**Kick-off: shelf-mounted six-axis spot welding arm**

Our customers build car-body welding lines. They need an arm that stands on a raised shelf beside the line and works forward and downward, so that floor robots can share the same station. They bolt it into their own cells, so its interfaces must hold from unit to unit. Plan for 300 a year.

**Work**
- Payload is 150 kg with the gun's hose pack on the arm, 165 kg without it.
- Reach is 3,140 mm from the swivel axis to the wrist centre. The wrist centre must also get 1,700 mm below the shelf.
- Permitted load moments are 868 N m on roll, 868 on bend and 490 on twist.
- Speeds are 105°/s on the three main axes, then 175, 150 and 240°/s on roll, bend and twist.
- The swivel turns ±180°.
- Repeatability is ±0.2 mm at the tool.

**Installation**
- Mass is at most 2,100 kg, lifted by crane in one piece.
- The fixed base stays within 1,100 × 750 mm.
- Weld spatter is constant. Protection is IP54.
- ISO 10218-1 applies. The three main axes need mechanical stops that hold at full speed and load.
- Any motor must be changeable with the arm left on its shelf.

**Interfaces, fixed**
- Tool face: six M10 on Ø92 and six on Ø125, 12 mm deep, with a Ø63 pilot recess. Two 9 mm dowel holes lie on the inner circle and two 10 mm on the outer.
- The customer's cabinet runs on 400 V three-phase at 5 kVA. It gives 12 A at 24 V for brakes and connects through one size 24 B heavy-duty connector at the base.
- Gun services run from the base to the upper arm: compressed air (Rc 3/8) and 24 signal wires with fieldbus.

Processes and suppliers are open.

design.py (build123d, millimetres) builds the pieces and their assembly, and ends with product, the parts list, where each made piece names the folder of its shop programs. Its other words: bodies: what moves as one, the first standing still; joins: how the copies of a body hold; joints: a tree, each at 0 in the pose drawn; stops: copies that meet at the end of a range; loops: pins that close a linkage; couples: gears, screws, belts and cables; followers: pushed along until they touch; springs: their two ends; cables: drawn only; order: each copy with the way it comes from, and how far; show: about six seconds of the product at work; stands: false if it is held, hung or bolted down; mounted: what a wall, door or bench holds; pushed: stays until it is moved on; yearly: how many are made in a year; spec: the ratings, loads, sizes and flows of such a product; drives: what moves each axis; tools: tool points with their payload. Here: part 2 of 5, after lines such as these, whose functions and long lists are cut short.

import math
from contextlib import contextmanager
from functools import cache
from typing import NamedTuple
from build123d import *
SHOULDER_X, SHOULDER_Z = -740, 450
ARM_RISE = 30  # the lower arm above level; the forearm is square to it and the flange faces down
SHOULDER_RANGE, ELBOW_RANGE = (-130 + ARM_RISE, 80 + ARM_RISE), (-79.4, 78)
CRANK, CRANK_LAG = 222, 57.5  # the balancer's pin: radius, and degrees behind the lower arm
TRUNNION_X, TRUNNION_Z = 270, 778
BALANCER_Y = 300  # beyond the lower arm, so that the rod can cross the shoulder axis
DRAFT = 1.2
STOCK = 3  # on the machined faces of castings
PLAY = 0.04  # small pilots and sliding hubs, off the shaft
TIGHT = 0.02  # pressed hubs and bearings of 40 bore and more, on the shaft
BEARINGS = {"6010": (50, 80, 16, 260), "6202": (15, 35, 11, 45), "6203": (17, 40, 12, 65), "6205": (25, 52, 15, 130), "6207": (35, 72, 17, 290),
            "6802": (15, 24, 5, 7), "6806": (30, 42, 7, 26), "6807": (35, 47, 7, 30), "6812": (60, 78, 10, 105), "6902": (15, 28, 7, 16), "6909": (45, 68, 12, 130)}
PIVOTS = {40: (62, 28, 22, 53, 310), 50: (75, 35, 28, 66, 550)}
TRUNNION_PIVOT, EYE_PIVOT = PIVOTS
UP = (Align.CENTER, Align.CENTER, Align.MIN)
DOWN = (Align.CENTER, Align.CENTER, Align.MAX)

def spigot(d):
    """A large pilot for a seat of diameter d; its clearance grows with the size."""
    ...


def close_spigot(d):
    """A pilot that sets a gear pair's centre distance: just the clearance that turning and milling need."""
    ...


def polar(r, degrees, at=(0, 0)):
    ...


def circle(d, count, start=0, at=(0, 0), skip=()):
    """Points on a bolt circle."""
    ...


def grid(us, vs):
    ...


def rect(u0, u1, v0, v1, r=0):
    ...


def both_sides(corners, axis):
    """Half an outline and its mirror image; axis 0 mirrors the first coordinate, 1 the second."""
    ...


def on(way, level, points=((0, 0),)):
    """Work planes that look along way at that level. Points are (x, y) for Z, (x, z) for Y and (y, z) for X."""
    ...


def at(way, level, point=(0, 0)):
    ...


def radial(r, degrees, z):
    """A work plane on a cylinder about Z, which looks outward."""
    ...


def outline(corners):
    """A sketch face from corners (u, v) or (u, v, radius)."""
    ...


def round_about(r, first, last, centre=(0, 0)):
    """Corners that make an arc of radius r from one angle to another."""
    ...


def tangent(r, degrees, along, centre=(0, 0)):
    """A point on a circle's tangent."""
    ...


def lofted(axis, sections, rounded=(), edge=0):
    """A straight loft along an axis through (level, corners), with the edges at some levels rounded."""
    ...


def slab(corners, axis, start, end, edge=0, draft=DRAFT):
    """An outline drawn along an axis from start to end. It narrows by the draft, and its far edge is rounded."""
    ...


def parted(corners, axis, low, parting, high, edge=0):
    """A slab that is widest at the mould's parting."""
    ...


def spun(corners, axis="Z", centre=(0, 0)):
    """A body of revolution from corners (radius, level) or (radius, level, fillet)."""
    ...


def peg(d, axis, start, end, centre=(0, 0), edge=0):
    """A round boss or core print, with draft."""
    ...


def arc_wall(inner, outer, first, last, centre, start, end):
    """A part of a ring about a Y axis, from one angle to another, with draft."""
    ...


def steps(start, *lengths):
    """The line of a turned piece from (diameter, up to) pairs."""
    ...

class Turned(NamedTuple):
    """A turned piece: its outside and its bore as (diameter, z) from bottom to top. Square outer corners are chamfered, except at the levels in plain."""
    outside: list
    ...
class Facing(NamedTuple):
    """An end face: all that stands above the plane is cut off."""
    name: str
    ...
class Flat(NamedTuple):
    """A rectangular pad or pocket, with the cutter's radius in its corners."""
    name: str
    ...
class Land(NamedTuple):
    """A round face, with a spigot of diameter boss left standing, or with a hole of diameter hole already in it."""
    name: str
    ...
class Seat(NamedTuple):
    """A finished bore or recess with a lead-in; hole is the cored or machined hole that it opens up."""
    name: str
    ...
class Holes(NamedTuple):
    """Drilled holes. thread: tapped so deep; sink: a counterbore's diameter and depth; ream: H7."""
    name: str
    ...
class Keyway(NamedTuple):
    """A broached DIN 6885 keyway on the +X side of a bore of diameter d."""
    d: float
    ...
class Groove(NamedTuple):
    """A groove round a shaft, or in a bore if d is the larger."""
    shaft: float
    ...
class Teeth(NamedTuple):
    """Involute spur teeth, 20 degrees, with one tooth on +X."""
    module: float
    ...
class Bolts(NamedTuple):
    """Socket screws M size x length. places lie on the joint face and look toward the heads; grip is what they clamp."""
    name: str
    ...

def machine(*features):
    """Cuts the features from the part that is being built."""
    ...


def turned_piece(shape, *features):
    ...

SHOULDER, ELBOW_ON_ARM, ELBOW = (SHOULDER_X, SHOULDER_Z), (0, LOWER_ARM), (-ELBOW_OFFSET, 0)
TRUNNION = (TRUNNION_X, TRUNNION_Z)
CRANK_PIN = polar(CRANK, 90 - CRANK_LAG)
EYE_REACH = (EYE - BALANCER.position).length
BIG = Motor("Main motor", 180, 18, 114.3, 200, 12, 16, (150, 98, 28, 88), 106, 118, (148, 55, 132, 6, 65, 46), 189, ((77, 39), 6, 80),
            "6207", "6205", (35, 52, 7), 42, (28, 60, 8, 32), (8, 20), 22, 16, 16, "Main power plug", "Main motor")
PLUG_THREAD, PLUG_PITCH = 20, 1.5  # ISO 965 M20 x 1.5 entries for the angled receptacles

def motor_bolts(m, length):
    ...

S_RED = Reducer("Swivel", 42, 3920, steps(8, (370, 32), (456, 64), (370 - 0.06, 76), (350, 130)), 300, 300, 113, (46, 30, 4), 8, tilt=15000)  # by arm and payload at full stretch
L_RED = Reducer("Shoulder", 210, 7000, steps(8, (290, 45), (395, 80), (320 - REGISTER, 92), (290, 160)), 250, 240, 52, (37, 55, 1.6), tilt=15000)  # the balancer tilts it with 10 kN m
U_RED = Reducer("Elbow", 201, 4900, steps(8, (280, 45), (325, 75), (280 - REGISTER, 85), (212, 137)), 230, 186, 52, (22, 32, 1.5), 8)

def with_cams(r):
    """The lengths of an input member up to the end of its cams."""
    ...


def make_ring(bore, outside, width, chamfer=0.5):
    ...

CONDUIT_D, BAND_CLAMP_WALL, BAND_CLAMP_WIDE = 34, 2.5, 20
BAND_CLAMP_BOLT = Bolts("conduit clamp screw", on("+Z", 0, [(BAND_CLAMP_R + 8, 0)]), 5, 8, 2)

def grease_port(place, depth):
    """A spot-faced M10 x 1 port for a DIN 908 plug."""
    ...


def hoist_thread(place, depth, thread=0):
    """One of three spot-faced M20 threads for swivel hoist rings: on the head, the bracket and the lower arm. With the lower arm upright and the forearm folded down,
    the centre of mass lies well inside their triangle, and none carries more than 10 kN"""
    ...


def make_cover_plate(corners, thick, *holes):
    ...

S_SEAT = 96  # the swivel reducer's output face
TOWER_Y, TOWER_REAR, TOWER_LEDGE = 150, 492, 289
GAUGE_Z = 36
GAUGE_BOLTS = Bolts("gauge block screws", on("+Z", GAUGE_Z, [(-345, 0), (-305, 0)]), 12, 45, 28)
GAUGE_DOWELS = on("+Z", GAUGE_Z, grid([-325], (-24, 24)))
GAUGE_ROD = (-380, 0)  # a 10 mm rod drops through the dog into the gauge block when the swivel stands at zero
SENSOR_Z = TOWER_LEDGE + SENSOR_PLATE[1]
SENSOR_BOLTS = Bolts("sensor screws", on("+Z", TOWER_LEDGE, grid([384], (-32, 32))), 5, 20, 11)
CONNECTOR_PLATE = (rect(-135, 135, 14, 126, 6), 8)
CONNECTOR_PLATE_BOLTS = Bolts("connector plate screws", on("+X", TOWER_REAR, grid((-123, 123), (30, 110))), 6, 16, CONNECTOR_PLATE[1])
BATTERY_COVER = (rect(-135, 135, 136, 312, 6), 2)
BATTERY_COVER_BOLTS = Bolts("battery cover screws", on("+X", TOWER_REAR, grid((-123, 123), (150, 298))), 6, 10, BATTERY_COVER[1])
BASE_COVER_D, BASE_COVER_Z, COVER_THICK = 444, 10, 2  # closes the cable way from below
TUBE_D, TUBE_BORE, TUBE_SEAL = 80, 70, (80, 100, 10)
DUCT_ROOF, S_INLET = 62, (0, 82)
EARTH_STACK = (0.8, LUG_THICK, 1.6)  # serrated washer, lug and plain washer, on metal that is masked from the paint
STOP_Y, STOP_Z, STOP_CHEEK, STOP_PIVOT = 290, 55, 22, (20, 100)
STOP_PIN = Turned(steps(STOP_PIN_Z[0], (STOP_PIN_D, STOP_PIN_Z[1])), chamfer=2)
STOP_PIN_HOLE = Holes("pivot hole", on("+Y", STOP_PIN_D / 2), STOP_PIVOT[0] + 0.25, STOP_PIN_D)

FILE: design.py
def make_stop_pin():
    with BuildPart() as pin:
        revolve(STOP_PIN.section(), Axis.Z)
        machine(STOP_PIN_HOLE)
    return pin.part


def make_pull_dowel(d, length):
    return turned_piece(Turned(steps(-length, (d, 0)), chamfer=2), Holes("drawing thread", on("+Z", 0), 10, 22))


def make_anchor_bolt():
    with BuildPart() as bolt:
        revolve(Turned(steps(-60, (20, 0)), chamfer=0.6).section(), Axis.Z)
        with BuildSketch():
            RegularPolygon(15, 6, major_radius=False)
        extrude(amount=12.5)
    return bolt.part


GAUGE_BLOCK = rect(-417, -270, -36, 36, 10)
GAUGE_CUTS = [GAUGE_BOLTS.clear(), Holes("zeroing pin hole", on("+Z", GAUGE_Z + GAUGE_BOLTS.grip, [GAUGE_ROD]), 10, GAUGE_BOLTS.grip, ream=True),
              Holes("dowels", [p.offset(GAUGE_BOLTS.grip) for p in GAUGE_DOWELS], 8, GAUGE_BOLTS.grip, ream=True)]


def make_gauge_block():
    """Takes the gauge rod by which the swivel's zero is set."""
    with BuildPart() as block:
        add(slab(GAUGE_BLOCK, "Z", GAUGE_Z, GAUGE_Z + GAUGE_BOLTS.grip, draft=0))
        machine(*GAUGE_CUTS)
    return block.part


DOG_Z, DOG_THICK = 332, 12


def make_slot_sensor():
    """The dog passes it half a turn from zero, where the controller checks the encoder's count; it is no limit switch."""
    with BuildPart() as sensor:
        add(slab([(368, SENSOR_Z), (400, SENSOR_Z), (400, 364, 3), (362, 364, 3), (362, DOG_Z + DOG_THICK + 3), (394, DOG_Z + DOG_THICK + 3), (394, DOG_Z - 3), (368, DOG_Z - 3)], "Y", -22, 22, draft=0))
        add(slab(rect(372, 396, -40, 40, 4), "Z", SENSOR_Z, TOWER_LEDGE + SENSOR_BOLTS.grip, draft=0))
        machine(SENSOR_BOLTS.clear())
    return sensor.part


# The connector plate, in its own plane: Han 24 B cut-out for the robot cable, a user socket and an Rc 3/8 air union
HAN_AT, HAN_CUTOUT = (30, 70), (112, 36)
HAN_BOLTS = Bolts("connector screws", on("+Z", CONNECTOR_PLATE[1], grid((HAN_AT[0] - 65, HAN_AT[0] + 65), (HAN_AT[1] - 16, HAN_AT[1] + 16))), 4, 10, 4)
PORT_KINDS = ("Air port", "User port", "User port")
BASE_PORTS = on("+Z", CONNECTOR_PLATE[1], [(-75, 50), (-75, 90)])
PLATE_EARTH = Bolts("earth screw", on("-Z", 0, [(10, 100)]), 8, 10, sum(EARTH_STACK))
PLATE_NIPPLE = at("+Z", CONNECTOR_PLATE[1], (S_INLET[1], 38))
NIPPLE_SHANK, BULKHEAD_SHANK = 5.5, 18
ON_TOWER = at("+X", TOWER_REAR).location
CONNECTOR_PLATE_CUTS = [CONNECTOR_PLATE_BOLTS.moved(ON_TOWER.inverse()).clear(), Flat("cut-out", at("+Z", 0, HAN_AT), *HAN_CUTOUT, CONNECTOR_PLATE[1], 2),
                        HAN_BOLTS.tapped(CONNECTOR_PLATE[1]), PLATE_EARTH.tapped(CONNECTOR_PLATE[1]), Holes("grease nipple", [PLATE_NIPPLE], 10, CONNECTOR_PLATE[1], CONNECTOR_PLATE[1], 1),
                        Holes("user ports", BASE_PORTS, PLUG_THREAD, CONNECTOR_PLATE[1], CONNECTOR_PLATE[1], PLUG_PITCH)]


def make_robot_connector():
    u, v = HAN_AT
    with BuildPart() as housing:
        add(slab(rect(u - 71, u + 71, v - 22, v + 22, 4), "Z", CONNECTOR_PLATE[1], CONNECTOR_PLATE[1] + HAN_BOLTS.grip, draft=0))
        add(slab(rect(u - 59, u + 59, v - 21, v + 21, 4), "Z", CONNECTOR_PLATE[1], 30, draft=0))
        add(slab(rect(u - 53, u + 53, v - 16, v + 16, 2), "Z", 18, 30, draft=0), mode=Mode.SUBTRACT)
        add(slab(rect(u - 52, u + 52, v - 16, v + 16, 2), "Z", -10, 12, draft=0))  # contact insert
        with Locations((u, v, 18)), GridLocations(17, 0, 6, 1):
            Box(13, 26, 9, align=UP)  # contact modules
        machine(HAN_BOLTS.clear())
    return housing.part


def make_user_port():
    """A capped panel socket."""
    return turned_piece(Turned(steps(-12, (PLUG_THREAD, 0), (30, 4), (24, 16)), chamfer=1))


def make_air_port():
    """A bulkhead union for the hose; its Rc 3/8 port is closed by a plug."""
    with BuildPart() as union:
        add(make_user_port())
        machine(Holes("hose socket", on("-Z", -12), 8, 14))
    return union.part


ELBOW_DROP, ELBOW_REACH = 16, 22


def make_hose_elbow():
    """The hose leaves along +X."""
    with BuildPart() as elbow:
        Cylinder(5, 8, align=DOWN)
        Cylinder(7, ELBOW_DROP + 6, align=UP)
        with Locations(at("+X", 0, (0, ELBOW_DROP))):
            Cylinder(5.5, ELBOW_REACH, align=UP)
    return elbow.part


BOARD = (120, 70, 1.6)
BOARD_AT, BOARD_SOCKET, STANDOFF = (0, 224), (0, 27), 8
BOARD_HOLES = grid((-55, 55), (-30, 30))
BOARD_CELLS = [(-26, 8), (-26, -12)]  # the plus pins of two Keystone 2460 holders
BOARD_POSTS = [(BOARD_AT[0] + u, BOARD_AT[1] + v) for u, v in BOARD_HOLES]
BATTERY_COVER_CUTS = [BATTERY_COVER_BOLTS.moved(ON_TOWER.inverse()).clear(), Holes("standoffs", on("+Z", BATTERY_COVER[1], BOARD_POSTS), 4.2, BATTERY_COVER[1])]


def make_battery_board():
    """Backup cells and their diodes for the six encoders."""
    width, length, thick = BOARD
    pegs = [(u + du, v + dv) for u, v in BOARD_CELLS for du, dv in ((2.75, 6), (49.25, -6))]
    return make_cover_plate(rect(-width / 2, width / 2, -length / 2, length / 2), thick, Holes("fixing", on("+Z", thick, BOARD_HOLES), 3.2, thick),
                            Holes("holders", on("+Z", thick, pegs), 2.65, thick))


# ================================================================ swivel
RING_BOTTOM, RING_TOP, RING_SPIGOT = 160, 288, 400
RING_BOLTS = Bolts("ring screws", on("+Z", RING_BOTTOM, circle(430, 16)), 12, 55, 32)
TABLE_R, TABLE_PARTING, TABLE_TOP = 348, 300, 350
TABLE_BOLTS = Bolts("table screws", on("+Z", RING_TOP, circle(372, 12, skip=[9]) + [polar(186, 270 + a) for a in (-19, 19)]), 12, 60, 40)  # two flank the pinion
PINION_FLOOR = RING_TOP + 7  # the sealing face runs on unbroken under it
CENTRE_TEETH, PINION_TEETH = Teeth(2.5, 132, 0, 22), Teeth(2.5, 28, 0, 24)
S_MOTOR = (0, -CENTRE_TEETH.module * (CENTRE_TEETH.count + PINION_TEETH.count) / 2)
S_MOTOR_Z, PEDESTAL_WAIST = 530, 438
PEDESTAL_BOLTS = Bolts("pedestal screws", on("+Z", TABLE_TOP, circle(148, 4, 45, S_MOTOR)), 10, 120, 105)
FOOT_Y, FOOT_TOP = 102, 378
HEAD_BOLTS = Bolts("head screws", on("+Z", TABLE_TOP, grid((-278, -186, 190), (-82, 82))), 20, 55, FOOT_TOP - TABLE_TOP)
HEAD_DOWELS = [(-232, 0), (190, 42)]
DOG_BOLTS = Bolts("dog screws", on("+Z", DOG_Z, grid([-320], (-14, 14))), 8, 25, DOG_THICK)
COLLAR_D, COLLAR_Z = 100, (342, 356)
DOG_DOWELS = on("+Z", DOG_Z, grid([-310], (-22, 22)))
TUBE_SEAT = TUBE_D + 2  # so that the seal's land passes the table unscored
STOP_DOG = [(TABLE_PARTING, 27, 31), (266, 20, 29)]  # the lug that meets the stop pin: level, half its width and half its length
S_OUTLET = at("+Z", 343, (0, 150))


@cache
def swivel_ring_body():
    with BuildPart() as ring:
        add(spun([(0, RING_BOTTOM - STOCK), (238, RING_BOTTOM - STOCK), (235, 196, 20), (220, 238, 4), (203, 241, 3), (202, RING_TOP + STOCK), (0, RING_TOP + STOCK)]))
        add([peg(46, "Z", 260, RING_BOTTOM + RING_BOLTS.grip + 2, p, 3) for p in circle(452, len(RING_BOLTS.places))], mode=Mode.SUBTRACT)  # scallops for the screws
    return ring.part


def swivel_ring_core():
    return spun([(0, 120), (179, 120), (180, RING_BOTTOM - STOCK), (179, 230, 10), (169, 242, 10), (169, RING_TOP + STOCK), (168, 330), (0, 330)])


SWIVEL_RING_CUTS = [Facing("reducer face", at("-Z", RING_BOTTOM)), Seat("reducer pilot", at("-Z", RING_BOTTOM), 370, 14, 350),
                    Facing("table face", at("+Z", RING_TOP)), Land("table spigot", at("+Z", RING_TOP - 6), 420, close_spigot(RING_SPIGOT)),
                    RING_BOLTS.clear(4), TABLE_BOLTS.tapped()]


def make_swivel_ring():
    with BuildPart() as ring:
        add(swivel_ring_body())
        add(swivel_ring_core(), mode=Mode.SUBTRACT)
        machine(*SWIVEL_RING_CUTS)
    return ring.part


@cache
def swivel_table_body():
    with BuildPart() as table:
        add(spun([(0, RING_TOP - 4 - STOCK), (215, RING_TOP - 4 - STOCK), (217, TABLE_PARTING, 3), (TABLE_R, TABLE_PARTING), (TABLE_R - 0.5, 314, 3), (338, 316, 3), (337, 328, 4),
                  (225, 328, 8), (222, 345, 5), (0, 345)]))
        add(slab(rect(-299, 218, -FOOT_Y - 2, FOOT_Y + 2, 12), "Z", 320, TABLE_TOP + STOCK))
        add(peg(192, "Z", 320, TABLE_TOP + STOCK, S_MOTOR))
        add(slab(rect(-335, -290, -32, 32, 6), "Z", 320, DOG_Z + STOCK))
        add(peg(108, "Z", TABLE_PARTING, PINION_FLOOR - 10, S_MOTOR, 3))  # floor under the pinion
        add(lofted("Z", [(z, rect(-half, half, -STOP_Y - wide, -STOP_Y + wide, 4)) for z, half, wide in STOP_DOG]))
    return table.part


def swivel_table_core():
    """The centre gear's room."""
    return spun([(0, 255), (171, 255), (172, TABLE_PARTING), (171.5, 324, 3), (36, 324, 4), (36, TABLE_TOP), (35, 385), (0, 385)])


SWIVEL_TABLE_CUTS = [Land("rim", at("-Z", RING_TOP - 4), RING_SPIGOT + 10, hole=336), Seat("ring recess", at("-Z", RING_TOP - 4), RING_SPIGOT, 4, 336),
                     Facing("top", at("+Z", TABLE_TOP)), Flat("dog pad", at("+Z", DOG_Z, (-324, 0)), 46, 84),
                     Seat("collar recess", at("+Z", TABLE_TOP), COLLAR_D, TABLE_TOP - COLLAR_Z[0], 68), Seat("tube bore", at("+Z", COLLAR_Z[0]), TUBE_SEAT, 19, 68),
                     Seat("pedestal recess", at("+Z", TABLE_TOP, S_MOTOR), 100, 5.3), Seat("pinion room", at("+Z", TABLE_TOP - 5, S_MOTOR), 77, TABLE_TOP - 5 - PINION_FLOOR, lead=0),  # the recess clears the spigot's end, so that the pedestal stands on its foot
                     TABLE_BOLTS.clear(TABLE_TOP - RING_TOP - TABLE_BOLTS.grip), PEDESTAL_BOLTS.tapped(), HEAD_BOLTS.tapped(), DOG_BOLTS.tapped(), Holes("dog dowels", DOG_DOWELS, 5, 9, ream=True), grease_port(S_OUTLET, 20),
                     Holes("head dowels", on("+Z", TABLE_TOP, HEAD_DOWELS), 12, 20, ream=True)]


def make_swivel_table():
    with BuildPart() as table:
        add(swivel_table_body())
        add(swivel_table_core(), mode=Mode.SUBTRACT)
        machine(*SWIVEL_TABLE_CUTS)
    return table.part


DOG = rect(-391, -304, -28, 28, 6)
DOG_CUTS = [DOG_BOLTS.moved(Pos(0, 0, -DOG_Z)).clear(), Holes("zeroing pin hole", on("+Z", DOG_THICK, [GAUGE_ROD]), 10, DOG_THICK, ream=True),
            Holes("dowels", [p.offset(DOG_THICK - DOG_Z) for p in DOG_DOWELS], 5, DOG_THICK, ream=True)]
CABLE_TUBE = Turned([(TUBE_D - 5, 72), *steps(80, (TUBE_D, 322), (TUBE_SEAT + 0.07, COLLAR_Z[0]), (COLLAR_D - 0.1, COLLAR_Z[1]))],  # the cone opens the seal's lip
                    steps(72, (TUBE_BORE, COLLAR_Z[1])), 1)

CENTRE_GEAR_Z, SLEEVE_D = 298, 130
CENTRE_GEAR = Turned(steps(0, (CENTRE_TEETH.tip, CENTRE_TEETH.end)), steps(0, (SLEEVE_D, 4), (90, CENTRE_TEETH.end)))
CENTRE_GEAR_BOLTS = Bolts("centre gear screws", on("+Z", 4, circle(110, 6)), 8, 20, 9)
SLEEVE_TOP = CENTRE_GEAR_Z + 4 - S_SEAT
SLEEVE_HOLES = CENTRE_GEAR_BOLTS.moved(Pos(0, 0, CENTRE_GEAR_Z - S_SEAT)).tapped()
SWIVEL_INPUT = Turned(steps(10, *with_cams(S_RED), (S_RED.bore - 0.1, S_RED.length + 0.5), (SLEEVE_D - PLAY, SLEEVE_TOP)), steps(10, (90, SLEEVE_TOP)), 1)

PINION_Z, PINION_HUB = CENTRE_GEAR_Z - 1, 54
PINION_LENGTH = S_MOTOR_Z - 8 - PINION_Z
SWIVEL_PINION = Turned(steps(0, (PINION_TEETH.tip, PINION_TEETH.end), (56, TABLE_TOP - 5 - PINION_Z), (50 + TIGHT, TABLE_TOP + 15 - PINION_Z), (49.5, PINION_LENGTH)),
                       steps(0, (40, PINION_LENGTH - PINION_HUB), (BIG.stub[0], PINION_LENGTH)), plain=(PINION_LENGTH - PINION_HUB,))
PINION_KEYWAY = Keyway(BIG.stub[0], BIG.stub[2], PINION_LENGTH - PINION_HUB, PINION_LENGTH)
S_MOTOR_PLACE = at("+Z", S_MOTOR_Z, S_MOTOR).location * Rot(0, 0, 180)
BIG_MOUNT = motor_bolts(BIG, 35)


@cache
def pedestal_body():
    x, y = S_MOTOR
    with BuildPart() as pedestal:
        add(parted(rect(x - 94, x + 94, y - 94, y + 94, 18), "Z", PEDESTAL_WAIST, PEDESTAL_WAIST + 8, S_MOTOR_Z + STOCK, 4))
        add(peg(178, "Z", PEDESTAL_WAIST + 1, TABLE_TOP - STOCK, S_MOTOR))
        add(peg(106, "Z", TABLE_TOP, TABLE_TOP - 5 - STOCK, S_MOTOR))
    return pedestal.part


def pedestal_core():
    return spun([(0, 305), (35, 305), (36, 345), (36, 366, 6), (62, 378, 10), (62, 500, 10), (53, 512, 6), (53, S_MOTOR_Z), (52, 570), (0, 570)], "Z", S_MOTOR)


PEDESTAL_CUTS = [Facing("spigot end", at("-Z", TABLE_TOP - 5, S_MOTOR)), Land("foot and spigot", at("-Z", TABLE_TOP, S_MOTOR), 190, close_spigot(100), high=5),
                 Seat("bearing bore", at("-Z", TABLE_TOP - 5, S_MOTOR), BEARINGS["6010"][1], 28, 68),
                 Facing("motor face", at("+Z", S_MOTOR_Z)), Seat("motor pilot", at("+Z", S_MOTOR_Z, S_MOTOR), BIG.pilot, 6, 100),
                 PEDESTAL_BOLTS.clear(S_MOTOR_Z - TABLE_TOP - PEDESTAL_BOLTS.grip), BIG_MOUNT.moved(S_MOTOR_PLACE).tapped()]


def make_pedestal():
    with BuildPart() as pedestal:
        add(pedestal_body())
        add(pedestal_core(), mode=Mode.SUBTRACT)
        machine(*PEDESTAL_CUTS)
    return pedestal.part


# ================================================================ end stops of shoulder and elbow
BUFFER_Y, POST_TOP, STOP_GAP = 80, 97, 0.3


class Stop(NamedTuple):
    """A lug on the lower arm with a crash buffer on each side. 
    spread: degrees from the lug's middle to a buffer's tip; buffer: diameter, foot, height."""
    name: str
    centre: tuple
    angle: float
    radius: float
    spread: float
    buffer: tuple
    joules: float

    def flank(self, side, out=0, proud=0):
        return tangent(self.radius + out, self.angle + side * self.spread, side * (proud - self.buffer[2]), self.centre)

    def section(self, y, flare=0):
        lean = (y - BUFFER_Y) * math.tan(math.radians(DRAFT))
        half = self.buffer[1] / 2 + 1 + lean
        outer = half + (lean + flare) * math.tan(math.radians(self.spread + 3))
        return [(*self.flank(side, out, lean + flare), 3) for side, out in ((-1, -half), (-1, outer), (1, outer), (1, -half))]

    @property
    def seats(self):
        """On the lug's drafted flanks."""
        flanks = [(self.flank(side), polar(side, self.angle + side * self.spread + 90)) for side in (-1, 1)]
        return [Plane((x, BUFFER_Y, z), x_dir=(v, 0, -u), z_dir=(u, -math.tan(math.radians(DRAFT)), v)) for (x, z), (u, v) in flanks]

    def meets(self, side, turn):
        """The angle of a post's face."""
        return self.angle + side * (self.spread + STOP_GAP) + turn


SHOULDER_STOP = Stop("Buffer", (0, 0), 158, 236, 19, (50, 42, 55), 2500)  # 130 kN at the end of its crush: 150 MPa at the lug's root
ELBOW_STOP = Stop("Elbow buffer", ELBOW_ON_ARM, 270, 182, 24, (40, 33, 45), 1100)  # 85 kN: 80 MPa
STOPS = (SHOULDER_STOP, ELBOW_STOP)


# ================================================================ turning head
HEAD_PARTING, BEAM_Y, HEAD_TOP, HEAD_REAR, BRACKET_SEAT = 30, 55, 655, 300, 625
RIM_R, RIM_Y = 252, (15, 45)
ARM_FACE = 105  # both main reducers' output faces
L_MOTOR_Y, L_FLOOR, WELL_Y = -90, -60, -130  # the wall that carries the motor, and the rim of its well
L_PLACE = at("-Y", ARM_FACE, SHOULDER).location
L_MOTOR_PLACE = at("-Y", L_MOTOR_Y, SHOULDER).location * Rot(0, 0, -90)
L_CASE_BOLTS = Bolts("shoulder case screws", on("+Z", L_RED.case[3][1], circle(360, 24, 7.5, skip=[2, 3, 23])), 12, 60, 36)
BRACKET_BOLTS = Bolts("bracket screws", on("+Z", BRACKET_SEAT, grid((40, 92, 144, 245), [-75]) + grid((40, 118, 196, 274), [15])), 20, 50, 22)
BRACKET_DOWELS = [(62, -30), (276, -35)]  # with the screws they take 13 kN m from the balancer's pull
COVER_Y = -59
FRONT_COVER, REAR_COVER = rect(-368, -264, 420, 536, 6), rect(-140, 144, 388, 480, 6)
FRONT_COVER_BOLTS = Bolts("front cover screws", on("-Y", COVER_Y, grid((-359, -273), (429, 527))), 6, 10, COVER_THICK)
REAR_COVER_BOLTS = Bolts("rear cover screws", on("-Y", COVER_Y, grid((-131, 135), (397, 471))), 6, 10, COVER_THICK)
GROMMET_AT, GROMMET_HOLE = (-92, 434), 46
LIFT_PAD_BOLTS = Bolts("lifting pad screws", on("-Y", -FOOT_Y, grid([276], (570, 606))), 12, 30, 12)
GUARD_HOLES = [polar(148, a, SHOULDER) for a in (60, 157.5, 202.5, 300)]
# The loom passes the shoulder in a corrugated conduit. From a clamp on the beam it runs back along a trough, turns up in a rolling bend, and winds onto the lower arm's collar.
# It bends one way only, and the power lead, on the outside, to 8.4 diameters
LOOP_R, LOOP_LOW, LOOP_CLAMP_X, LOOP_PAD, FIXED_BEND = 175, 418, -405, 60, 43
LOOP_BOW = (SHOULDER_Z + LOOP_R - LOOP_LOW) / 2
LOOP_NEAREST = LOOP_CLAMP_X + BAND_CLAMP_WIDE / 2  # the bend's centre with the arm right down
LOOP_X, LOOP_FURTHEST = (LOOP_NEAREST + LOOP_R * math.radians(SHOULDER_RANGE[1] - turn) / 2 for turn in (0, SHOULDER_RANGE[0]))
HEAD_CLAMP = Plane((LOOP_CLAMP_X, LOOP_PAD, LOOP_LOW), x_dir=(0, 0, 1), z_dir=(0, 1, 0)).location
TROUGH, TROUGH_Y, TROUGH_BEND = (-392, 92, LOOP_LOW - CONDUIT_D / 2, 580), 101, 2  # its ends, its floor and its top edge; the inside of its wall
TROUGH_POSTS = [(-372, 545), (75, 430), (75, 560)]
TROUGH_BOLTS = Bolts("trough screws", on("+Y", TROUGH_Y, TROUGH_POSTS), 6, 10, COVER_THICK)
LOOM_EXIT, LOOM_HOLE = (LOOP_CLAMP_X - BAND_CLAMP_WIDE / 2 - FIXED_BEND, 500), 76
HEAD_HOIST = at("+Z", HEAD_TOP - 1, (-362, -78))
GUSSETS = [(-314, 550, 628, -92), (152, 550, 596, -98)]  # under the top flange: middle, foot, top, and how far they stand out
L_PORTS = on("-Y", L_MOTOR_Y, [polar(112, a, SHOULDER) for a in (90, 250)])  # grease outlet and inlet
NOTCH = [(-501, 397, 20), (-572, 337, 15), (-572, 270)]  # in the rim, under the beam
# Behind the rim: a wall that keeps the conduit on the collar, and the two posts that the buffers meet; between which radii and angles
LOOP_WALLS = [(199, 209, 95, 200), (199, 209, 199, 305)]
SHOULDER_POSTS = [(206, 256, 72, SHOULDER_STOP.meets(-1, 90 - ARM_RISE + SHOULDER_RANGE[0])), (208, 262, SHOULDER_STOP.meets(1, 90 - ARM_RISE + SHOULDER_RANGE[1]), 362)]
RIM_HOLES = 474
ZERO_R = 276  # an 8 mm pin passes the lug into the lower arm when that leans 10 degrees back


@cache
def head_body():
    x, z = SHOULDER
    beam = [(-549, 410, 12), (-501, 396, 30), (-400, 396, 60), (-296, FOOT_TOP - 12, 30), (192, FOOT_TOP - 12, 12), (192, 414, 30), (HEAD_REAR - 4, 550, 20),
            (HEAD_REAR - 4, 612, 12), (10, 612, 12), (-10, 646, 12), (-549, 646, 12)]
    neck = [(x, z), (-690, 696), (-602, HEAD_TOP - 1, 120), (-400, HEAD_TOP - 1), (-400, 420), *NOTCH]
    top = [(-430, 620), (-10, 620, 20), (25, 590, 20), (HEAD_REAR, 590), (HEAD_REAR, BRACKET_SEAT + STOCK), (6, BRACKET_SEAT + STOCK), (6, HEAD_TOP, 4), (-430, HEAD_TOP, 8)]
    arch = [(-650, 580), (-422, HEAD_TOP + 2, 30), (-211, HEAD_TOP + 2, 75), (-211, FOOT_TOP - 8), (-255, FOOT_TOP - 8), (-255, 622, 55), (-395, 622, 12), (-402, 548, 4),
            (-414, 548, 4), (-420, 616, 6), (-622, 548)]
    room = LOOP_BOW + CONDUIT_D / 2 + 4
    loop_room = rect(-700, LOOP_FURTHEST + room, LOOP_LOW + LOOP_BOW - room - 1, LOOP_LOW + LOOP_BOW + room, room)  # under the top flange, on its far side
    drum = spun([(0, BEAM_Y), (210, BEAM_Y, 4), (212, RIM_Y[1], 3), (RIM_R - 0.4, RIM_Y[1], 3), (RIM_R, HEAD_PARTING), (RIM_R - 0.4, RIM_Y[0], 3), (202, RIM_Y[0], 6), (199, -25, 8),
                 (162, -25, 4), (159, WELL_Y - STOCK), (0, WELL_Y - STOCK)], "Y", SHOULDER)
    with BuildPart() as head:
        add(parted(beam, "Y", -BEAM_Y, HEAD_PARTING, BEAM_Y, 6))
        add(parted(neck, "Y", RIM_Y[0] - 1, HEAD_PARTING, BEAM_Y - 4))
        add(parted(top, "Y", -FOOT_Y, HEAD_PARTING, FOOT_Y, 3) - slab(loop_room, "Y", FOOT_Y + 2, BEAM_Y))
        add(parted(rect(-298, 215, TABLE_TOP - STOCK - 2, FOOT_TOP + 4, 3), "Y", -FOOT_Y, HEAD_PARTING, FOOT_Y))
        add(slab(arch, "Y", HEAD_PARTING, -112, 3))
        add(slab([(-222, 630), (-222, 560), (-207, 560), (-200, 612, 35), (-150, 618), (-150, 630)], "Y", HEAD_PARTING, -90))
        add(slab([(120, 600), (120, 588), (212, 582, 40), (222, 542, 6), (HEAD_REAR - 1, 542, 6), (HEAD_REAR - 1, 622), (222, 622), (222, 600)], "Y", HEAD_PARTING, -FOOT_Y - STOCK))
        add(slab([(-610, 424), (-500, 412, 5), (-500, 432, 5), (-610, 444)], "Y", HEAD_PARTING, -85, 3))  # lower rib
        add(slab([(-640, 420), (-540, 420), (-540, 600), (-640, 570)], "Y", HEAD_PARTING, -27))
        add([lofted("Y", [(2 - BEAM_Y, rect(u - 14, u + 14, foot, top, 4)), (out, rect(u - 12, u + 12, top - 14, top - 1, 4))]) for u, foot, top, out in GUSSETS])
        add([slab(c, "Y", -40, COVER_Y - STOCK) for c in (FRONT_COVER, REAR_COVER)])
        add(drum - slab([*((u - 1, v + 1) for u, v, *_ in NOTCH), (NOTCH[-1][0] - 1, 190), (-450, 190), (-450, 398)], "Y", 0, BEAM_Y + 1, draft=0))
        add(parted([(x - 52, z + 240), (x - 40, z + 292, 8), (x + 28, z + 292, 6), (x + 36, z + 240)], "Y", RIM_Y[0] + 1, HEAD_PARTING, RIM_Y[1] - 1, 3))  # zeroing lug
        add([arc_wall(*wall, SHOULDER, BEAM_Y - 5, POST_TOP) for wall in LOOP_WALLS])
        add([arc_wall(*post, SHOULDER, HEAD_PARTING, POST_TOP) for post in SHOULDER_POSTS])
        add([peg(22, "Y", BEAM_Y - 5, TROUGH_Y + STOCK, p) for p in TROUGH_POSTS])
        add(slab(rect(LOOP_CLAMP_X - 13, LOOP_CLAMP_X + 13, LOOP_LOW - 4, LOOP_LOW + 40, 5), "Y", BEAM_Y - 5, LOOP_PAD + STOCK))
        add([peg(28, "Y", -20, WELL_Y - STOCK, p) for p in GUARD_HOLES])  # bosses for a motor guard
        add(peg(24, "Y", -20, -60, polar(166, 105, SHOULDER), 3))  # boss beside the well
        add(spun([(0, L_MOTOR_Y - STOCK), (138, L_MOTOR_Y - STOCK, 3), (140, WELL_Y - 10), (0, WELL_Y - 10)], "Y", SHOULDER), mode=Mode.SUBTRACT)
    return head.part


@cache
def head_core():
    """The hollow of the beam, with its windows and the loom's way out on the far side."""
    with BuildPart() as core:
        add(slab([(-525, 440, 10), (-490, 420, 20), (-390, 420, 40), (-290, 390, 40), (172, 390, 10), (172, 420, 30), (262, 540, 10), (262, 580, 10), (-20, 580, 20), (-40, 615, 20), (-525, 615, 15)],
                 "Y", -37, 37, 8, 0))
        add(slab(rect(-346, -286, 442, 514, 12), "Y", -30, -110))
        add(slab(rect(-118, 122, 408, 460, 12), "Y", -30, -110))
        add(peg(LOOM_HOLE, "Y", 30, 110, LOOM_EXIT))
    return core.part


def shoulder_core():
    return spun([(0, -140), (51, -140), (52, L_FLOOR, 4), (148, L_FLOOR, 4), (149.5, 8), (156, 9), (156.5, 28), (200, 28), (201.5, 100), (0, 100)], "Y", SHOULDER)

HEAD_CUTS = [Flat("foot", at("-Z", TABLE_TOP, (-41, 0)), 540, 230, 8),
             Seat("collar recess", at("-Z", TABLE_TOP), COLLAR_D, 8), Seat("cable way", at("-Z", TABLE_TOP + 8), TUBE_BORE, 34, lead=0),
             Holes("table dowels", on("-Z", TABLE_TOP, HEAD_DOWELS), 12, 16, ream=True),
             Flat("bracket seat", at("+Z", BRACKET_SEAT, (165, 0)), 310, 240), Flat("datum edge", at("+Z", 584, (HEAD_REAR + 9, HEAD_PARTING)), 22, 70, 45),
             HEAD_BOLTS.clear(HEAD_TOP + 3 - FOOT_TOP), BRACKET_BOLTS.tapped(), Holes("bracket dowels", on("+Z", BRACKET_SEAT, BRACKET_DOWELS), 20, 24, ream=True),
             Land("reducer face", at("+Y", ARM_FACE - L_RED.case[3][1], SHOULDER), 398, hole=305),
             Seat("reducer pilot", at("+Y", ARM_FACE - L_RED.case[3][1], SHOULDER), 320, 14, 305),
             Holes("stop block holes", on("+Y", BEAM_Y, circle(RIM_HOLES, 24, 0, SHOULDER, skip=[0, 1, 2, 5, 6, 21, 22, 23])), 17.5, BEAM_Y - RIM_Y[0] + 2),
             Holes("holes under the post", on("-Y", RIM_Y[0] - 1, [polar(RIM_HOLES / 2, a, SHOULDER) for a in (75, 90)]), 17.5, RIM_Y[1] - RIM_Y[0]),
             *(Land("trough post", p, 30) for p in TROUGH_BOLTS.places), TROUGH_BOLTS.tapped(),
             Flat("clamp pad", at("+Y", LOOP_PAD, (LOOP_CLAMP_X, LOOP_LOW + 18)), 40, 60, radius=5), BAND_CLAMP_BOLT.moved(HEAD_CLAMP).tapped(),
             Land("hoist ring seat", HEAD_HOIST, 50), hoist_thread(HEAD_HOIST, 34),
             Holes("zeroing hole", on("+Y", RIM_Y[1], [polar(ZERO_R, 90, SHOULDER)]), 8, RIM_Y[1] - RIM_Y[0], ream=True),
             Facing("well rim", at("-Y", WELL_Y)), Land("motor face", at("-Y", L_MOTOR_Y, SHOULDER), 266, hole=96), Seat("motor pilot", at("-Y", L_MOTOR_Y, SHOULDER), BIG.pilot, L_FLOOR - L_MOTOR_Y, 96),
             Flat("front cover pad", at("-Y", COVER_Y, (-320, 478)), 120, 132, radius=5), Flat("rear cover pad", at("-Y", COVER_Y, (2, 436)), 300, 102, radius=5),
             Flat("lifting pad seat", at("-Y", -FOOT_Y, (210, 582)), 200, 104),
             L_CASE_BOLTS.moved(L_PLACE).clear(24), BIG_MOUNT.moved(L_MOTOR_PLACE).tapped(), FRONT_COVER_BOLTS.tapped(), REAR_COVER_BOLTS.tapped(), LIFT_PAD_BOLTS.tapped(),
             Holes("guard holes", on("-Y", WELL_Y, GUARD_HOLES), 8, 20, 14, 1.25),
             Holes("grease ports", L_PORTS, 10, 30, 30, 1)]


def make_head():
    with BuildPart() as head:
        add(head_body())
        add([head_core(), shoulder_core()], mode=Mode.SUBTRACT)
        machine(*HEAD_CUTS)
    return head.part


ON_BEAM = at("-Y", COVER_Y).location
FRONT_COVER_CUTS = [FRONT_COVER_BOLTS.moved(ON_BEAM.inverse()).clear()]
REAR_COVER_CUTS = [REAR_COVER_BOLTS.moved(ON_BEAM.inverse()).clear(), Holes("grommet", on("+Z", COVER_THICK, [GROMMET_AT]), GROMMET_HOLE, COVER_THICK)]


def make_loom_bush(hole):
    """Lines a cored hole where the loom passes. Sealing putty closes it round the lines, as it does the grommet, and is not drawn"""
    return turned_piece(Turned(steps(-15, (hole + 0.4, 0), (hole + 6, 1)), steps(-15, (hole - 7, 1)), 1))


def make_loom_trough():
    """Carries the conduit's lower run, and keeps its bend upright"""
    (start, end, floor, top), t, r = TROUGH, COVER_THICK, TROUGH_BEND
    with BuildPart() as trough:
        add(slab([(BEAM_Y + 2, floor), (TROUGH_Y, floor, r), (TROUGH_Y, top), (TROUGH_Y + t, top), (TROUGH_Y + t, floor - t, r + t), (BEAM_Y + 2, floor - t)], "X", start, end, draft=0))
        machine(TROUGH_BOLTS.clear())
    return trough.part


def make_grommet():
    return turned_piece(Turned(steps(-3, (GROMMET_HOLE + 5, 0), (GROMMET_HOLE, COVER_THICK), (GROMMET_HOLE + 8, 6)), steps(-3, (38, 6))))


LIFT_PAD, LIFT_PAD_Y = rect(222, 335, 540, 653, 10), -132  # takes only the guide rope, 2 kN; the robot hangs from its three hoist rings
LIFT_PAD_CUTS = [Flat("pocket", at("-Y", -FOOT_Y - LIFT_PAD_BOLTS.grip, (276, 576)), 46, 110, 18), LIFT_PAD_BOLTS.clear(),
                 Holes("rope bracket holes", on("-Y", LIFT_PAD_Y, grid((237, 318), (554, 639))), 12, 24, 18, 1.75)]


def make_lifting_pad():
    with BuildPart() as pad:
        add(slab(LIFT_PAD, "Y", -FOOT_Y, LIFT_PAD_Y, draft=0))
        machine(*LIFT_PAD_CUTS)
    return pad.part


# ================================================================ balancer bracket: a hoop over the balancer, closed by a tie under it
CHEEK_IN, CHEEK_OUT, CHEEK_BOSS = 205, 253, 257  # from the balancer's axis
BRACKET_FOOT = 660
TRUNNION_SEAT = 60
PIN_FLANGE = 12
TRUNNION_BOLTS = Bolts("trunnion screws", on("+Z", 0, circle(122, 6)), 8, 20, 7)
TRUNNION_PLACES = [at("-Y", BALANCER_Y - CHEEK_BOSS, TRUNNION).location, at("+Y", BALANCER_Y + CHEEK_BOSS, TRUNNION).location]
HOOP = [(-90, 208, 110), (56, 215, 120), (232, 290, 235), (365, 246, 215)]  # x, height over the trunnion, corner radius
TIE_FRONT, TIE_BOTTOM = 228, 542  # holds the far trunnion to 1 mm under 40 kN
HOOP_HOLLOW = [(70, 182, 110), (232, 252, 195), (330, 222, 185)]


@cache
def bracket_body():
    y, z = BALANCER_Y, TRUNNION_Z
    with BuildPart() as tie:
        add(parted([(TIE_FRONT - 8, z), (TIE_FRONT - 8, TIE_BOTTOM), (346, TIE_BOTTOM, 10), (362.5, 600, 40), (362.5, z)], "Y", y - CHEEK_OUT, y, y + CHEEK_OUT))
        add(slab([(y + u, *rest) for u, *rest in both_sides([(CHEEK_OUT - 1, TIE_BOTTOM - 1, 220), (CHEEK_OUT - 1, z - 8)], 0)], "X", 200, 400, draft=0), mode=Mode.INTERSECT)
    with BuildPart() as bracket:
        loft([at("+X", x).location * outline([(y - CHEEK_OUT, 640), (y + CHEEK_OUT, 640), (y + CHEEK_OUT, z + high - 9, r), (y, z + high), (y - CHEEK_OUT, z + high - 9, r)])
              for x, high, r in HOOP], ruled=True)
        plan = [(157, y - 260), (357, y - 260), (363, y), (357, y + 260), (157, y + 260), (152, y + CHEEK_IN - 5, 20), (-100, y, 45), (152, y - CHEEK_IN + 5, 20)]
        add(slab(plan, "Z", 600, 1100, draft=0), mode=Mode.INTERSECT)
        add(slab([(100, 600), (400, 600), (400, 760), (330, 680, 60), (210, 680, 60), (100, 830)], "Y", y + CHEEK_BOSS, y + CHEEK_IN - 1), mode=Mode.SUBTRACT)
        add(slab([(14, BRACKET_SEAT - STOCK), (357, BRACKET_SEAT - STOCK), (357, 760), (160, 826), (14, BRACKET_FOOT, 10)], "Y", y - CHEEK_IN, y - CHEEK_OUT - 0.5, 4))
        add(tie.part)
        add(slab([(95, 668, 6), (334, 668, 8), (334, 750), (205, 772, 8)], "Y", y - CHEEK_OUT - 4, y - CHEEK_OUT + 20, 4), mode=Mode.SUBTRACT)  # pocket in the near cheek
        add(slab(rect(13, 356, BRACKET_SEAT - STOCK - 3, BRACKET_FOOT + 6, 9), "Y", y - CHEEK_IN + 22, -100, 3))
        add([peg(162, "Y", y + s * (CHEEK_IN + 5), y + s * (CHEEK_BOSS + STOCK), TRUNNION) for s in (-1, 1)])
    return bracket.part


@cache
def bracket_core():
    """All the room that the balancer swings through."""
    with BuildPart() as core:
        with Locations(Pos(TRUNNION_X, BALANCER_Y, TRUNNION_Z) * Rot(0, 85, 0)):
            Cylinder(196, 860)
        with Locations(Pos(TRUNNION_X, BALANCER_Y, TRUNNION_Z) * Rot(0, 65, 0)):
            Cylinder(193, 490)
        for bottom, end in ((TIE_BOTTOM - 20, TIE_FRONT), (TRUNNION_Z - 66, 450)):
            add(slab(rect(BALANCER_Y - CHEEK_IN, BALANCER_Y + CHEEK_IN, bottom, TRUNNION_Z + 85, 20), "X", -150, end, draft=0))
        with Locations((505, BALANCER_Y, TRUNNION_Z)):
            Cylinder(190, 300, align=UP)
        near, far = BALANCER_Y - CHEEK_IN + 1, BALANCER_Y + CHEEK_IN - 1
        add(lofted("X", [(x, [(near, 745), (far, 745), (far, TRUNNION_Z + high, r), (near, TRUNNION_Z + high, r)]) for x, high, r in HOOP_HOLLOW]))
    return core.part


CREST = TRUNNION_Z + 284  # a flat on the hoop, on which it stands while its foot is milled
BRACKET_HOIST = at("+Z", CREST - 2, (HOOP[2][0], BALANCER_Y))
BRACKET_CUTS = [Flat("clearance in the tie", at("-Z", BRACKET_SEAT - 6, (HEAD_REAR - 42, FOOT_Y - 10)), 96, 32, 12),
                Flat("foot", at("-Z", BRACKET_SEAT, (0.5 * HEAD_REAR - 4, -8)), HEAD_REAR + 20, 2 * FOOT_Y + 28, 8), Facing("crest", at("+Z", CREST)),
                Land("hoist ring seat", BRACKET_HOIST, 50), hoist_thread(BRACKET_HOIST, 36), BRACKET_BOLTS.clear(20), Holes("dowels", on("-Z", BRACKET_SEAT, BRACKET_DOWELS), 20, 21, ream=True),
                *(cut for place in TRUNNION_PLACES for cut in (Land("trunnion boss", Plane(place), 170), Seat("trunnion bore", Plane(place), TRUNNION_SEAT, CHEEK_BOSS - CHEEK_IN + 1),
                                                               TRUNNION_BOLTS.moved(place).tapped()))]


def make_bracket():
    with BuildPart() as bracket:
        add(bracket_body())
        add(bracket_core(), mode=Mode.SUBTRACT)
        machine(*BRACKET_CUTS)
    return bracket.part


# ================================================================ balancer; z runs from the trunnion to the eye
SHELL_D, SHELL_WALL, SHELL_Z = 368, 20, (-464, 575)
BOSS_D, BOSS_Y = 96, (174, 200)  # in blind seats, so that the honed bore stays whole
BOSS_LONG = BOSS_Y[1] - BOSS_Y[0]
PIVOT_D, PIVOT_BALL, PIVOT_RACE = PIVOTS[TRUNNION_PIVOT][:3]
PIVOT_Y = BOSS_Y[1] - PIVOT_RACE / 2
TRUNNION_PIN = Turned(steps(PIVOT_Y - PIVOT_BALL / 2 - CHEEK_BOSS, (TRUNNION_PIVOT - 0.02, PIVOT_Y + PIVOT_BALL / 2 + 0.5 - CHEEK_BOSS), (TRUNNION_SEAT - PLAY, 0), (144, PIN_FLANGE),
                            (102, PIN_FLANGE + 5), (72, PIN_FLANGE + 10)), chamfer=1.5)
TRUNNION_BOSS = Turned(steps(0, (BOSS_D - 0.2, BOSS_LONG)), steps(0, (54, BOSS_LONG - PIVOT_RACE), (PIVOT_D - TIGHT, BOSS_LONG)), 1)
CAP_Z, CAP_THICK, NOSE_Z = 600, 22, 715
SHELL_BORE, SPRING_PILOT = SHELL_D - 2 * SHELL_WALL + 0.8, 190  # cold-drawn tube, honed out
# Shell, bosses, ring and rear cap are welded and stress-relieved first; shell and ring are then honed as one, down to the rear cap's spigot
DRAWN_BORE, HONED_FROM, RING_LIP = SHELL_D - 2 * SHELL_WALL, SHELL_Z[0] + 5, 5
FRONT_RING = Turned(steps(SHELL_Z[1] - RING_LIP, (SHELL_D + 8, CAP_Z)), steps(SHELL_Z[1] - RING_LIP, (SHELL_D + 0.5, SHELL_Z[1]), (SHELL_BORE, CAP_Z)), 1, SHELL_Z[1:])  # its lip centres it on the tube
CAP_BOLTS = Bolts("cap screws", on("+Z", CAP_Z, circle(346, 12, 15)), 10, 35, CAP_THICK - 1)
ROD_D, BUSH_D = 50, 62
WIPER = (ROD_D, 58, 5)  # a metal-cased scraper in the bush's collar
BUSH_BORE, BUSH_TOP, BUSH_FEED = ROD_D + 0.15, NOSE_Z + 7, 704  # the press fit closes the bore by 0.07
BUSH = Turned(steps(NOSE_Z - 90, (BUSH_D + 0.09, NOSE_Z), (80, BUSH_TOP)), steps(NOSE_Z - 90, (BUSH_BORE, BUSH_TOP - WIPER[2]), (WIPER[1], BUSH_TOP)), 1, (BUSH_TOP - WIPER[2],))
# Grease goes from a nipple in the nose round the bush, through it, and round the rod, which draws it along the bore
BUSH_GROOVE, BUSH_INNER_GROOVE = Groove(BUSH_D, BUSH_D - 3, BUSH_FEED - 2.5, 5), Groove(BUSH_BORE, ROD_D + 3, BUSH_FEED - 2.5, 5)
BUSH_HOLES = Holes("grease holes", [radial(BUSH_D / 2, a, BUSH_FEED) for a in (90, 270)], 3, 6)
NOSE_NIPPLE = radial(52, 90, BUSH_FEED)
EYE_SHANK, EYE_WIDE = 100, 44
PLATE_TO_EYE = 1280  # from the spring plate's face to the crank pin
PLATE_Z = EYE_REACH - PLATE_TO_EYE
ROD_LENGTH = PLATE_TO_EYE - EYE_SHANK
SPRING_STEP = 4  # the inner spring's seat stands proud of the outer's, and centres it
SPRING_PLATE = Turned(steps(-14, (SHELL_BORE - 1, 0), (250, SPRING_STEP), (SPRING_PILOT, 18)), steps(-14, (22, 0), (ROD_D + 0.1, 18)), 1)
PLATE_VENTS = Holes("air holes", on("+Z", 18, circle(125, 8)), 25, 32)  # pass 34 litres a second at 0.001 bar
BAND_Z, BAND_WIDE, BAND_THICK, BAND_D = -11.85, 9.7, 1.5, SHELL_BORE - 0.1  # guide tape, on which the plate slides in the greased shell
BAND_GROOVE = Groove(SHELL_BORE - 1, BAND_D - 2 * BAND_THICK, BAND_Z, BAND_WIDE)
GUIDE_D, GUIDE_WALL, GUIDE_LONG, GUIDE_SEAT = 186, 10, 560, 22  # an acetal tube that keeps the inner spring straight and off the outer
GUIDE_END = CAP_Z - 4
GUIDE_PINS = [radial(GUIDE_D / 2, a, GUIDE_END - 10) for a in (0, 180)]
JACK_THREAD, JACK_PITCH, JACK_BOSS = 24, 1.5, 26  # a jacking screw in the rear cap holds the springs while the eye is pinned or unpinned
ROD_FLATS = [Flat("spanner flat", at(way, side * 23, (0, ROD_LENGTH)), 70, 28) for way, side in (("+X", 1), ("-X", -1))]
SHELL_NIPPLE, BREATHER = on("+Y", SHELL_D / 2 - 2, [(0, -240), (0, 480)])  # the guide band passes under the nipple; the breather passes the air that the rod displaces
ROD_BOLT = Bolts("spring plate screw", on("-Z", 0), 20, 60, 14)
STUD_LENGTH = 80
ROD_HOLES = [ROD_BOLT.tapped(), Holes("eye stud", on("+Z", ROD_LENGTH), 24, 54, 46, 3)]
SPRINGS = {"Outer spring": (34, 322, 12, 0), "Inner spring": (26, 244, 16, SPRING_STEP)}  # wire, outside, working coils, seat
SPRING_FREE, SPRING_FITTED = 1150, CAP_Z - PLATE_Z
SHELL_CUTS = [*(Seat("trunnion seat", at(way, side * (SHELL_D / 2 + 1)), BOSS_D, SHELL_D / 2 + 1 - BOSS_Y[0], lead=0) for way, side in (("+Y", 1), ("-Y", -1))),
              Holes("grease port", [SHELL_NIPPLE.offset(3)], 10, 15, 11, 1, (18, 3)), Holes("grease way", [SHELL_NIPPLE.offset(-12)], 3, SHELL_WALL - 13),
              grease_port(BREATHER, SHELL_WALL - 1)]


def make_balancer_shell():
    with BuildPart() as shell:
        with BuildSketch(Plane.XY.offset(SHELL_Z[0])):
            Circle(SHELL_D / 2)
            Circle(DRAWN_BORE / 2, mode=Mode.SUBTRACT)
        extrude(amount=SHELL_Z[1] - SHELL_Z[0])
        machine(Seat("honed bore", at("+Z", SHELL_Z[1]), SHELL_BORE, SHELL_Z[1] - HONED_FROM, lead=0), *SHELL_CUTS)
    return shell.part


REAR_Z = -545


def rear_cap_body():
    z, r = SHELL_Z[0], SHELL_D / 2
    return spun([(0, REAR_Z - STOCK), (60, REAR_Z - STOCK), (62, REAR_Z), (138, REAR_Z, 12), (r - 0.3, z - 8, 20), (r, z + STOCK), (r - 17, z + STOCK), (r - 17.2, z + 4 + STOCK),
                 (0, z + 4 + STOCK)])


def rear_cap_core():
    z, r = SHELL_Z[0], SHELL_D / 2
    return spun([(0, REAR_Z + JACK_BOSS), (22, REAR_Z + JACK_BOSS, 3), (25, REAR_Z + 13, 8), (128, REAR_Z + 13, 12), (r - 30, z - 14, 15), (r - 29, z + 4 + STOCK), (r - 30, z + 50), (0, z + 50)])


REAR_CAP_CUTS = [Facing("spigot end", at("+Z", SHELL_Z[0] + 4)), Land("weld face and spigot", at("+Z", SHELL_Z[0]), SHELL_D + 16, DRAWN_BORE - 0.6, high=4),
                 Facing("end pad", at("-Z", REAR_Z - 1)), Holes("jacking thread", on("-Z", REAR_Z - 1), JACK_THREAD, JACK_BOSS + 1, JACK_BOSS + 1, JACK_PITCH)]


def make_rear_cap():
    with BuildPart() as cap:
        add(rear_cap_body())
        add(rear_cap_core(), mode=Mode.SUBTRACT)
        machine(*REAR_CAP_CUTS)
    return cap.part


def front_cap_body():
    tip, seat = GUIDE_END - GUIDE_SEAT - STOCK, GUIDE_D / 2 - GUIDE_WALL + STOCK
    return spun([(0, tip), (seat - 0.5, tip), (seat, CAP_Z - 4 - STOCK), (167, CAP_Z - 4 - STOCK), (167.3, CAP_Z - STOCK), (SHELL_D / 2, CAP_Z - STOCK), (SHELL_D / 2 - 0.6, CAP_Z + CAP_THICK, 4), (138, CAP_Z + CAP_THICK, 6),
                 (132, 688, 36), (56, 692, 8), (52, NOSE_Z + STOCK, 6), (0, NOSE_Z + STOCK)])


def front_cap_core():
    return spun([(0, 535), (72.5, 535), (74, CAP_Z - STOCK), (74, 612, 4), (116, 624, 6), (114, 670, 22), (46, 674, 8), (44, 622), (27, 622), (27, NOSE_Z), (26, 750), (0, 750)])


FRONT_CAP_CUTS = [Facing("guide end", at("-Z", GUIDE_END - GUIDE_SEAT)), Land("guide seat", at("-Z", GUIDE_END), SHELL_D, GUIDE_D - 2 * GUIDE_WALL - 0.5, high=GUIDE_SEAT),
                  Holes("guide pins", [p.offset(-GUIDE_WALL) for p in GUIDE_PINS], 5, 12, ream=True),
                  Land("joint face and spigot", at("-Z", CAP_Z), SHELL_D + 16, spigot(SHELL_BORE), high=4),
                  Land("spring seat", at("-Z", CAP_Z), SHELL_BORE - 5, SPRING_PILOT, high=4),
                  Facing("nose", at("+Z", NOSE_Z)), Seat("bush bore", at("+Z", NOSE_Z), BUSH_D, 94, 50), CAP_BOLTS.clear(2),
                  Holes("grease port", [NOSE_NIPPLE.offset(10)], 10, 32, 20, 1, (18, 10))]


def make_front_cap():
    """It is closed in a press, and let down on long studs in place of four of its screws."""
    with BuildPart() as cap:
        add(front_cap_body())
        add(front_cap_core(), mode=Mode.SUBTRACT)
        machine(*FRONT_CAP_CUTS)
    return cap.part


def make_rod():
    with BuildPart() as rod:
        Cylinder(ROD_D / 2, ROD_LENGTH, align=UP)
        machine(*ROD_HOLES, *ROD_FLATS)
    return rod.part


GUIDE_HOLES = Holes("pin holes", GUIDE_PINS, 5, GUIDE_WALL + 1)


def make_spring_guide():
    with BuildPart() as guide:
        with BuildSketch(Plane.XY.offset(GUIDE_END - GUIDE_LONG)):
            Circle(GUIDE_D / 2)
            Circle(GUIDE_D / 2 - GUIDE_WALL, mode=Mode.SUBTRACT)
        extrude(amount=GUIDE_LONG)
        machine(GUIDE_HOLES)
    return guide.part


def make_guide_band():
    with BuildPart() as band:
        add(make_ring(BAND_GROOVE.d, BAND_D, BAND_WIDE - 0.2, 0.3))
        Box(SHELL_D, 8, BAND_WIDE, align=(Align.MIN, Align.CENTER, Align.MIN), mode=Mode.SUBTRACT)  # the gap lets it grow when warm
    return band.part


EYE_OUTLINE = both_sides([(31, -EYE_SHANK, 4), (31, -62, 30), (52, -30, 50), (52, 52, 52)], 0)
EYE_CUTS = [Seat("bearing seat", at("+Y", EYE_WIDE / 2), PIVOTS[EYE_PIVOT][0] - TIGHT, (EYE_WIDE + PIVOTS[EYE_PIVOT][2]) / 2), Seat("shoulder", at("+Y", EYE_WIDE / 2), 68, EYE_WIDE, lead=0),
            Holes("stud", on("-Z", -EYE_SHANK), 24, 54, 46, 3)]


def make_rod_eye():
    with BuildPart() as eye:
        add(slab(EYE_OUTLINE, "Y", -EYE_WIDE / 2, EYE_WIDE / 2, draft=0))
        machine(*EYE_CUTS)
    return eye.part


def make_stud():
    return turned_piece(Turned(steps(-STUD_LENGTH, (24, 0)), chamfer=1.5))


def make_spring(name):
    wire, outside, _, seat = SPRINGS[name]
    return make_ring(outside - 2 * wire, outside, SPRING_FITTED - seat, 0.01)


# ================================================================ lower arm; z runs from the shoulder to the elbow
ARM_NEAR, ARM_PARTING, ARM_FAR = 106, 180, 255
HUB_FLOOR, CRANK_FACE = 140, 272  # the rod's eye floats 5 mm each way on its pin, as the head bends
U_PLACE = at("-Y", ARM_FACE, ELBOW).location  # on the upper arm
L_OUTPUT_BOLTS = Bolts("shoulder output screws", on("+Y", ARM_FACE, circle(200, 14)), 16, 55, HUB_FLOOR - ARM_FACE - 2)
U_OUTPUT_BOLTS = Bolts("elbow output screws", on("+Y", ARM_FACE, circle(185, 18, at=ELBOW_ON_ARM)), 16, 55, HUB_FLOOR - ARM_FACE - 2)  # friction holds 25 kN m, twice the peak
HUB_COVER_D, HUB_ROOM = 268, 240
HUB_COVER_BOLTS = Bolts("hub cover screws", on("+Z", 0, circle(254, 4, 45)), 6, 10, COVER_THICK)
HUB_COVER_PLACES = [at("+Y", ARM_FAR + 1, centre).location for centre in ((0, 0), ELBOW_ON_ARM)]
CRANK_PIN_DEPTH = 60
CRANK_BOLT = Bolts("crank pin screw", on("+Y", CRANK_FACE - CRANK_PIN_DEPTH, [CRANK_PIN]), 16, 130, 102)
CORE_HOLES, CORE_HOLE_D = [(0, 733), (-16, 498)], 42
LOOP_END = 128  # where the conduit is clamped to the arm; the lines go on into the hub's hollow
ARM_CLAMP = at("-Y", ARM_NEAR + 2, polar(LOOP_R, LOOP_END)).location * Rot(0, 0, LOOP_END)
LOOM_IN, HUB_HOLE, LOOM_OUT = tangent(LOOP_R, LOOP_END, 60), 52, (0, 880)
ARM_HOIST = (92, 1024)
CLAMP_SPAN, CLAMP_THICK = 96, 2
CLAMP_PLACE = at("+Y", ARM_FAR + 1, (0, 985)).location
CLAMP_BOLTS = Bolts("clamp screws", on("+Z", 0, grid((-CLAMP_SPAN / 2, CLAMP_SPAN / 2), [0])), 5, 8, CLAMP_THICK)
STOP_FACE, SWITCH_SEAT = 63, 65  # the pads' face, and the shallow seat across the large one that takes an optional limit switch
U_RIM_HOLES = 374  # a 12 mm pin passes one of them into the lug when the elbow stands square
LOOP_COLLAR = (147.5, 154.5)  # round the reducer's case; the conduit winds onto it


SHOULDER_HUB, ELBOW_HUB, CRANK_BOSS = 190, 166, 68
CRANK_FLANK = 90 - CRANK_LAG - math.degrees(math.acos((SHOULDER_HUB - CRANK_BOSS) / CRANK))
ARM_SIDE = [(124, 814, 600), (*tangent(ELBOW_HUB, -36, -20, ELBOW_ON_ARM), 40), *round_about(ELBOW_HUB, -36, 216, ELBOW_ON_ARM), (*tangent(ELBOW_HUB, 216, 20, ELBOW_ON_ARM), 40),
            (-125, 809, 400), (-230, 257, 200), (*tangent(SHOULDER_HUB, 196, -175), 120), *round_about(SHOULDER_HUB, 196, 360 + CRANK_FLANK),
            *round_about(CRANK_BOSS, CRANK_FLANK, 90, CRANK_PIN), (*tangent(CRANK_BOSS, 90, 120, CRANK_PIN), 30)]


def stop_lug(stop):
    """It flares into the arm beside the buffers' feet."""
    root, tip = BUFFER_Y + stop.buffer[1] / 2, STOP_FACE - STOCK
    flare = ARM_NEAR + 1 - root
    return lofted("Y", [(ARM_PARTING, stop.section(ARM_PARTING, flare)), (ARM_NEAR + 1, stop.section(ARM_NEAR + 1, flare)), (root, stop.section(root)), (tip, stop.section(tip))])


@cache
def lower_arm_body():
    with BuildPart() as arm:
        add(parted(ARM_SIDE, "Y", ARM_NEAR, ARM_PARTING, ARM_FAR, 16))
        add(slab(rect(-58, 62, 806, 918, 26), "Y", ARM_NEAR - 1, ARM_NEAR + 26, 8, 8), mode=Mode.SUBTRACT)  # pocket below the elbow
        add(slab(rect(-36, 34, 836, 876, 10), "Y", ARM_NEAR + 28, ARM_NEAR + 8, 2, 4))
        loft([Plane.XZ.offset(-y) * outline(corners) for y, corners in (
            (ARM_NEAR + 1, [(30, 340, 6), (-57, 388, 12), (-136, 364, 12), (-176, 274, 10), (-126, 240, 6), (-24, 262, 6)]),
            (STOP_FACE - STOCK, [(4, 322, 4), (-62, 356, 6), (-80, 350, 6), (-128, 256, 4), (-118, 246, 3), (-30, 266, 4)]))])  # stop boss
        add(slab([(-140, 262, 8), (-216, 218, 8), (-202, 192, 8), (-126, 236, 8)], "Y", ARM_NEAR + 18, STOP_FACE - STOCK, 2))
        add([peg(d, "Y", ARM_NEAR + 2, ARM_FACE - 5 - STOCK, centre) for d, centre in ((L_RED.nose + 30, (0, 0)), (U_RED.nose + 32, ELBOW_ON_ARM))])
        inner, outer = LOOP_COLLAR
        add(spun([(inner, ARM_NEAR + 2), (inner + 1, STOP_FACE - STOCK), (outer - 1, STOP_FACE - STOCK), (outer, ARM_NEAR + 2)], "Y"))
        add([stop_lug(stop) for stop in STOPS])
        add([peg(HUB_COVER_D + 6, "Y", ARM_FAR - 2, ARM_FAR + 1 + STOCK, centre) for centre in ((0, 0), ELBOW_ON_ARM)])
        add(slab(rect(-62, 62, 970, 1000, 6), "Y", ARM_FAR - 2, ARM_FAR + 1 + STOCK))
        add(peg(46, "Y", ARM_FAR - 12, ARM_FAR + 1 + STOCK, ARM_HOIST))
        add(peg(98, "Y", ARM_FAR - 2, CRANK_FACE + STOCK, CRANK_PIN))
    return arm.part


def hub_core(centre):
    return spun([(0, HUB_FLOOR), (HUB_ROOM / 2 - 2, HUB_FLOOR, 4), (HUB_ROOM / 2, ARM_FAR), (HUB_ROOM / 2 - 1, ARM_FAR + 40), (0, ARM_FAR + 40)], "Y", centre)
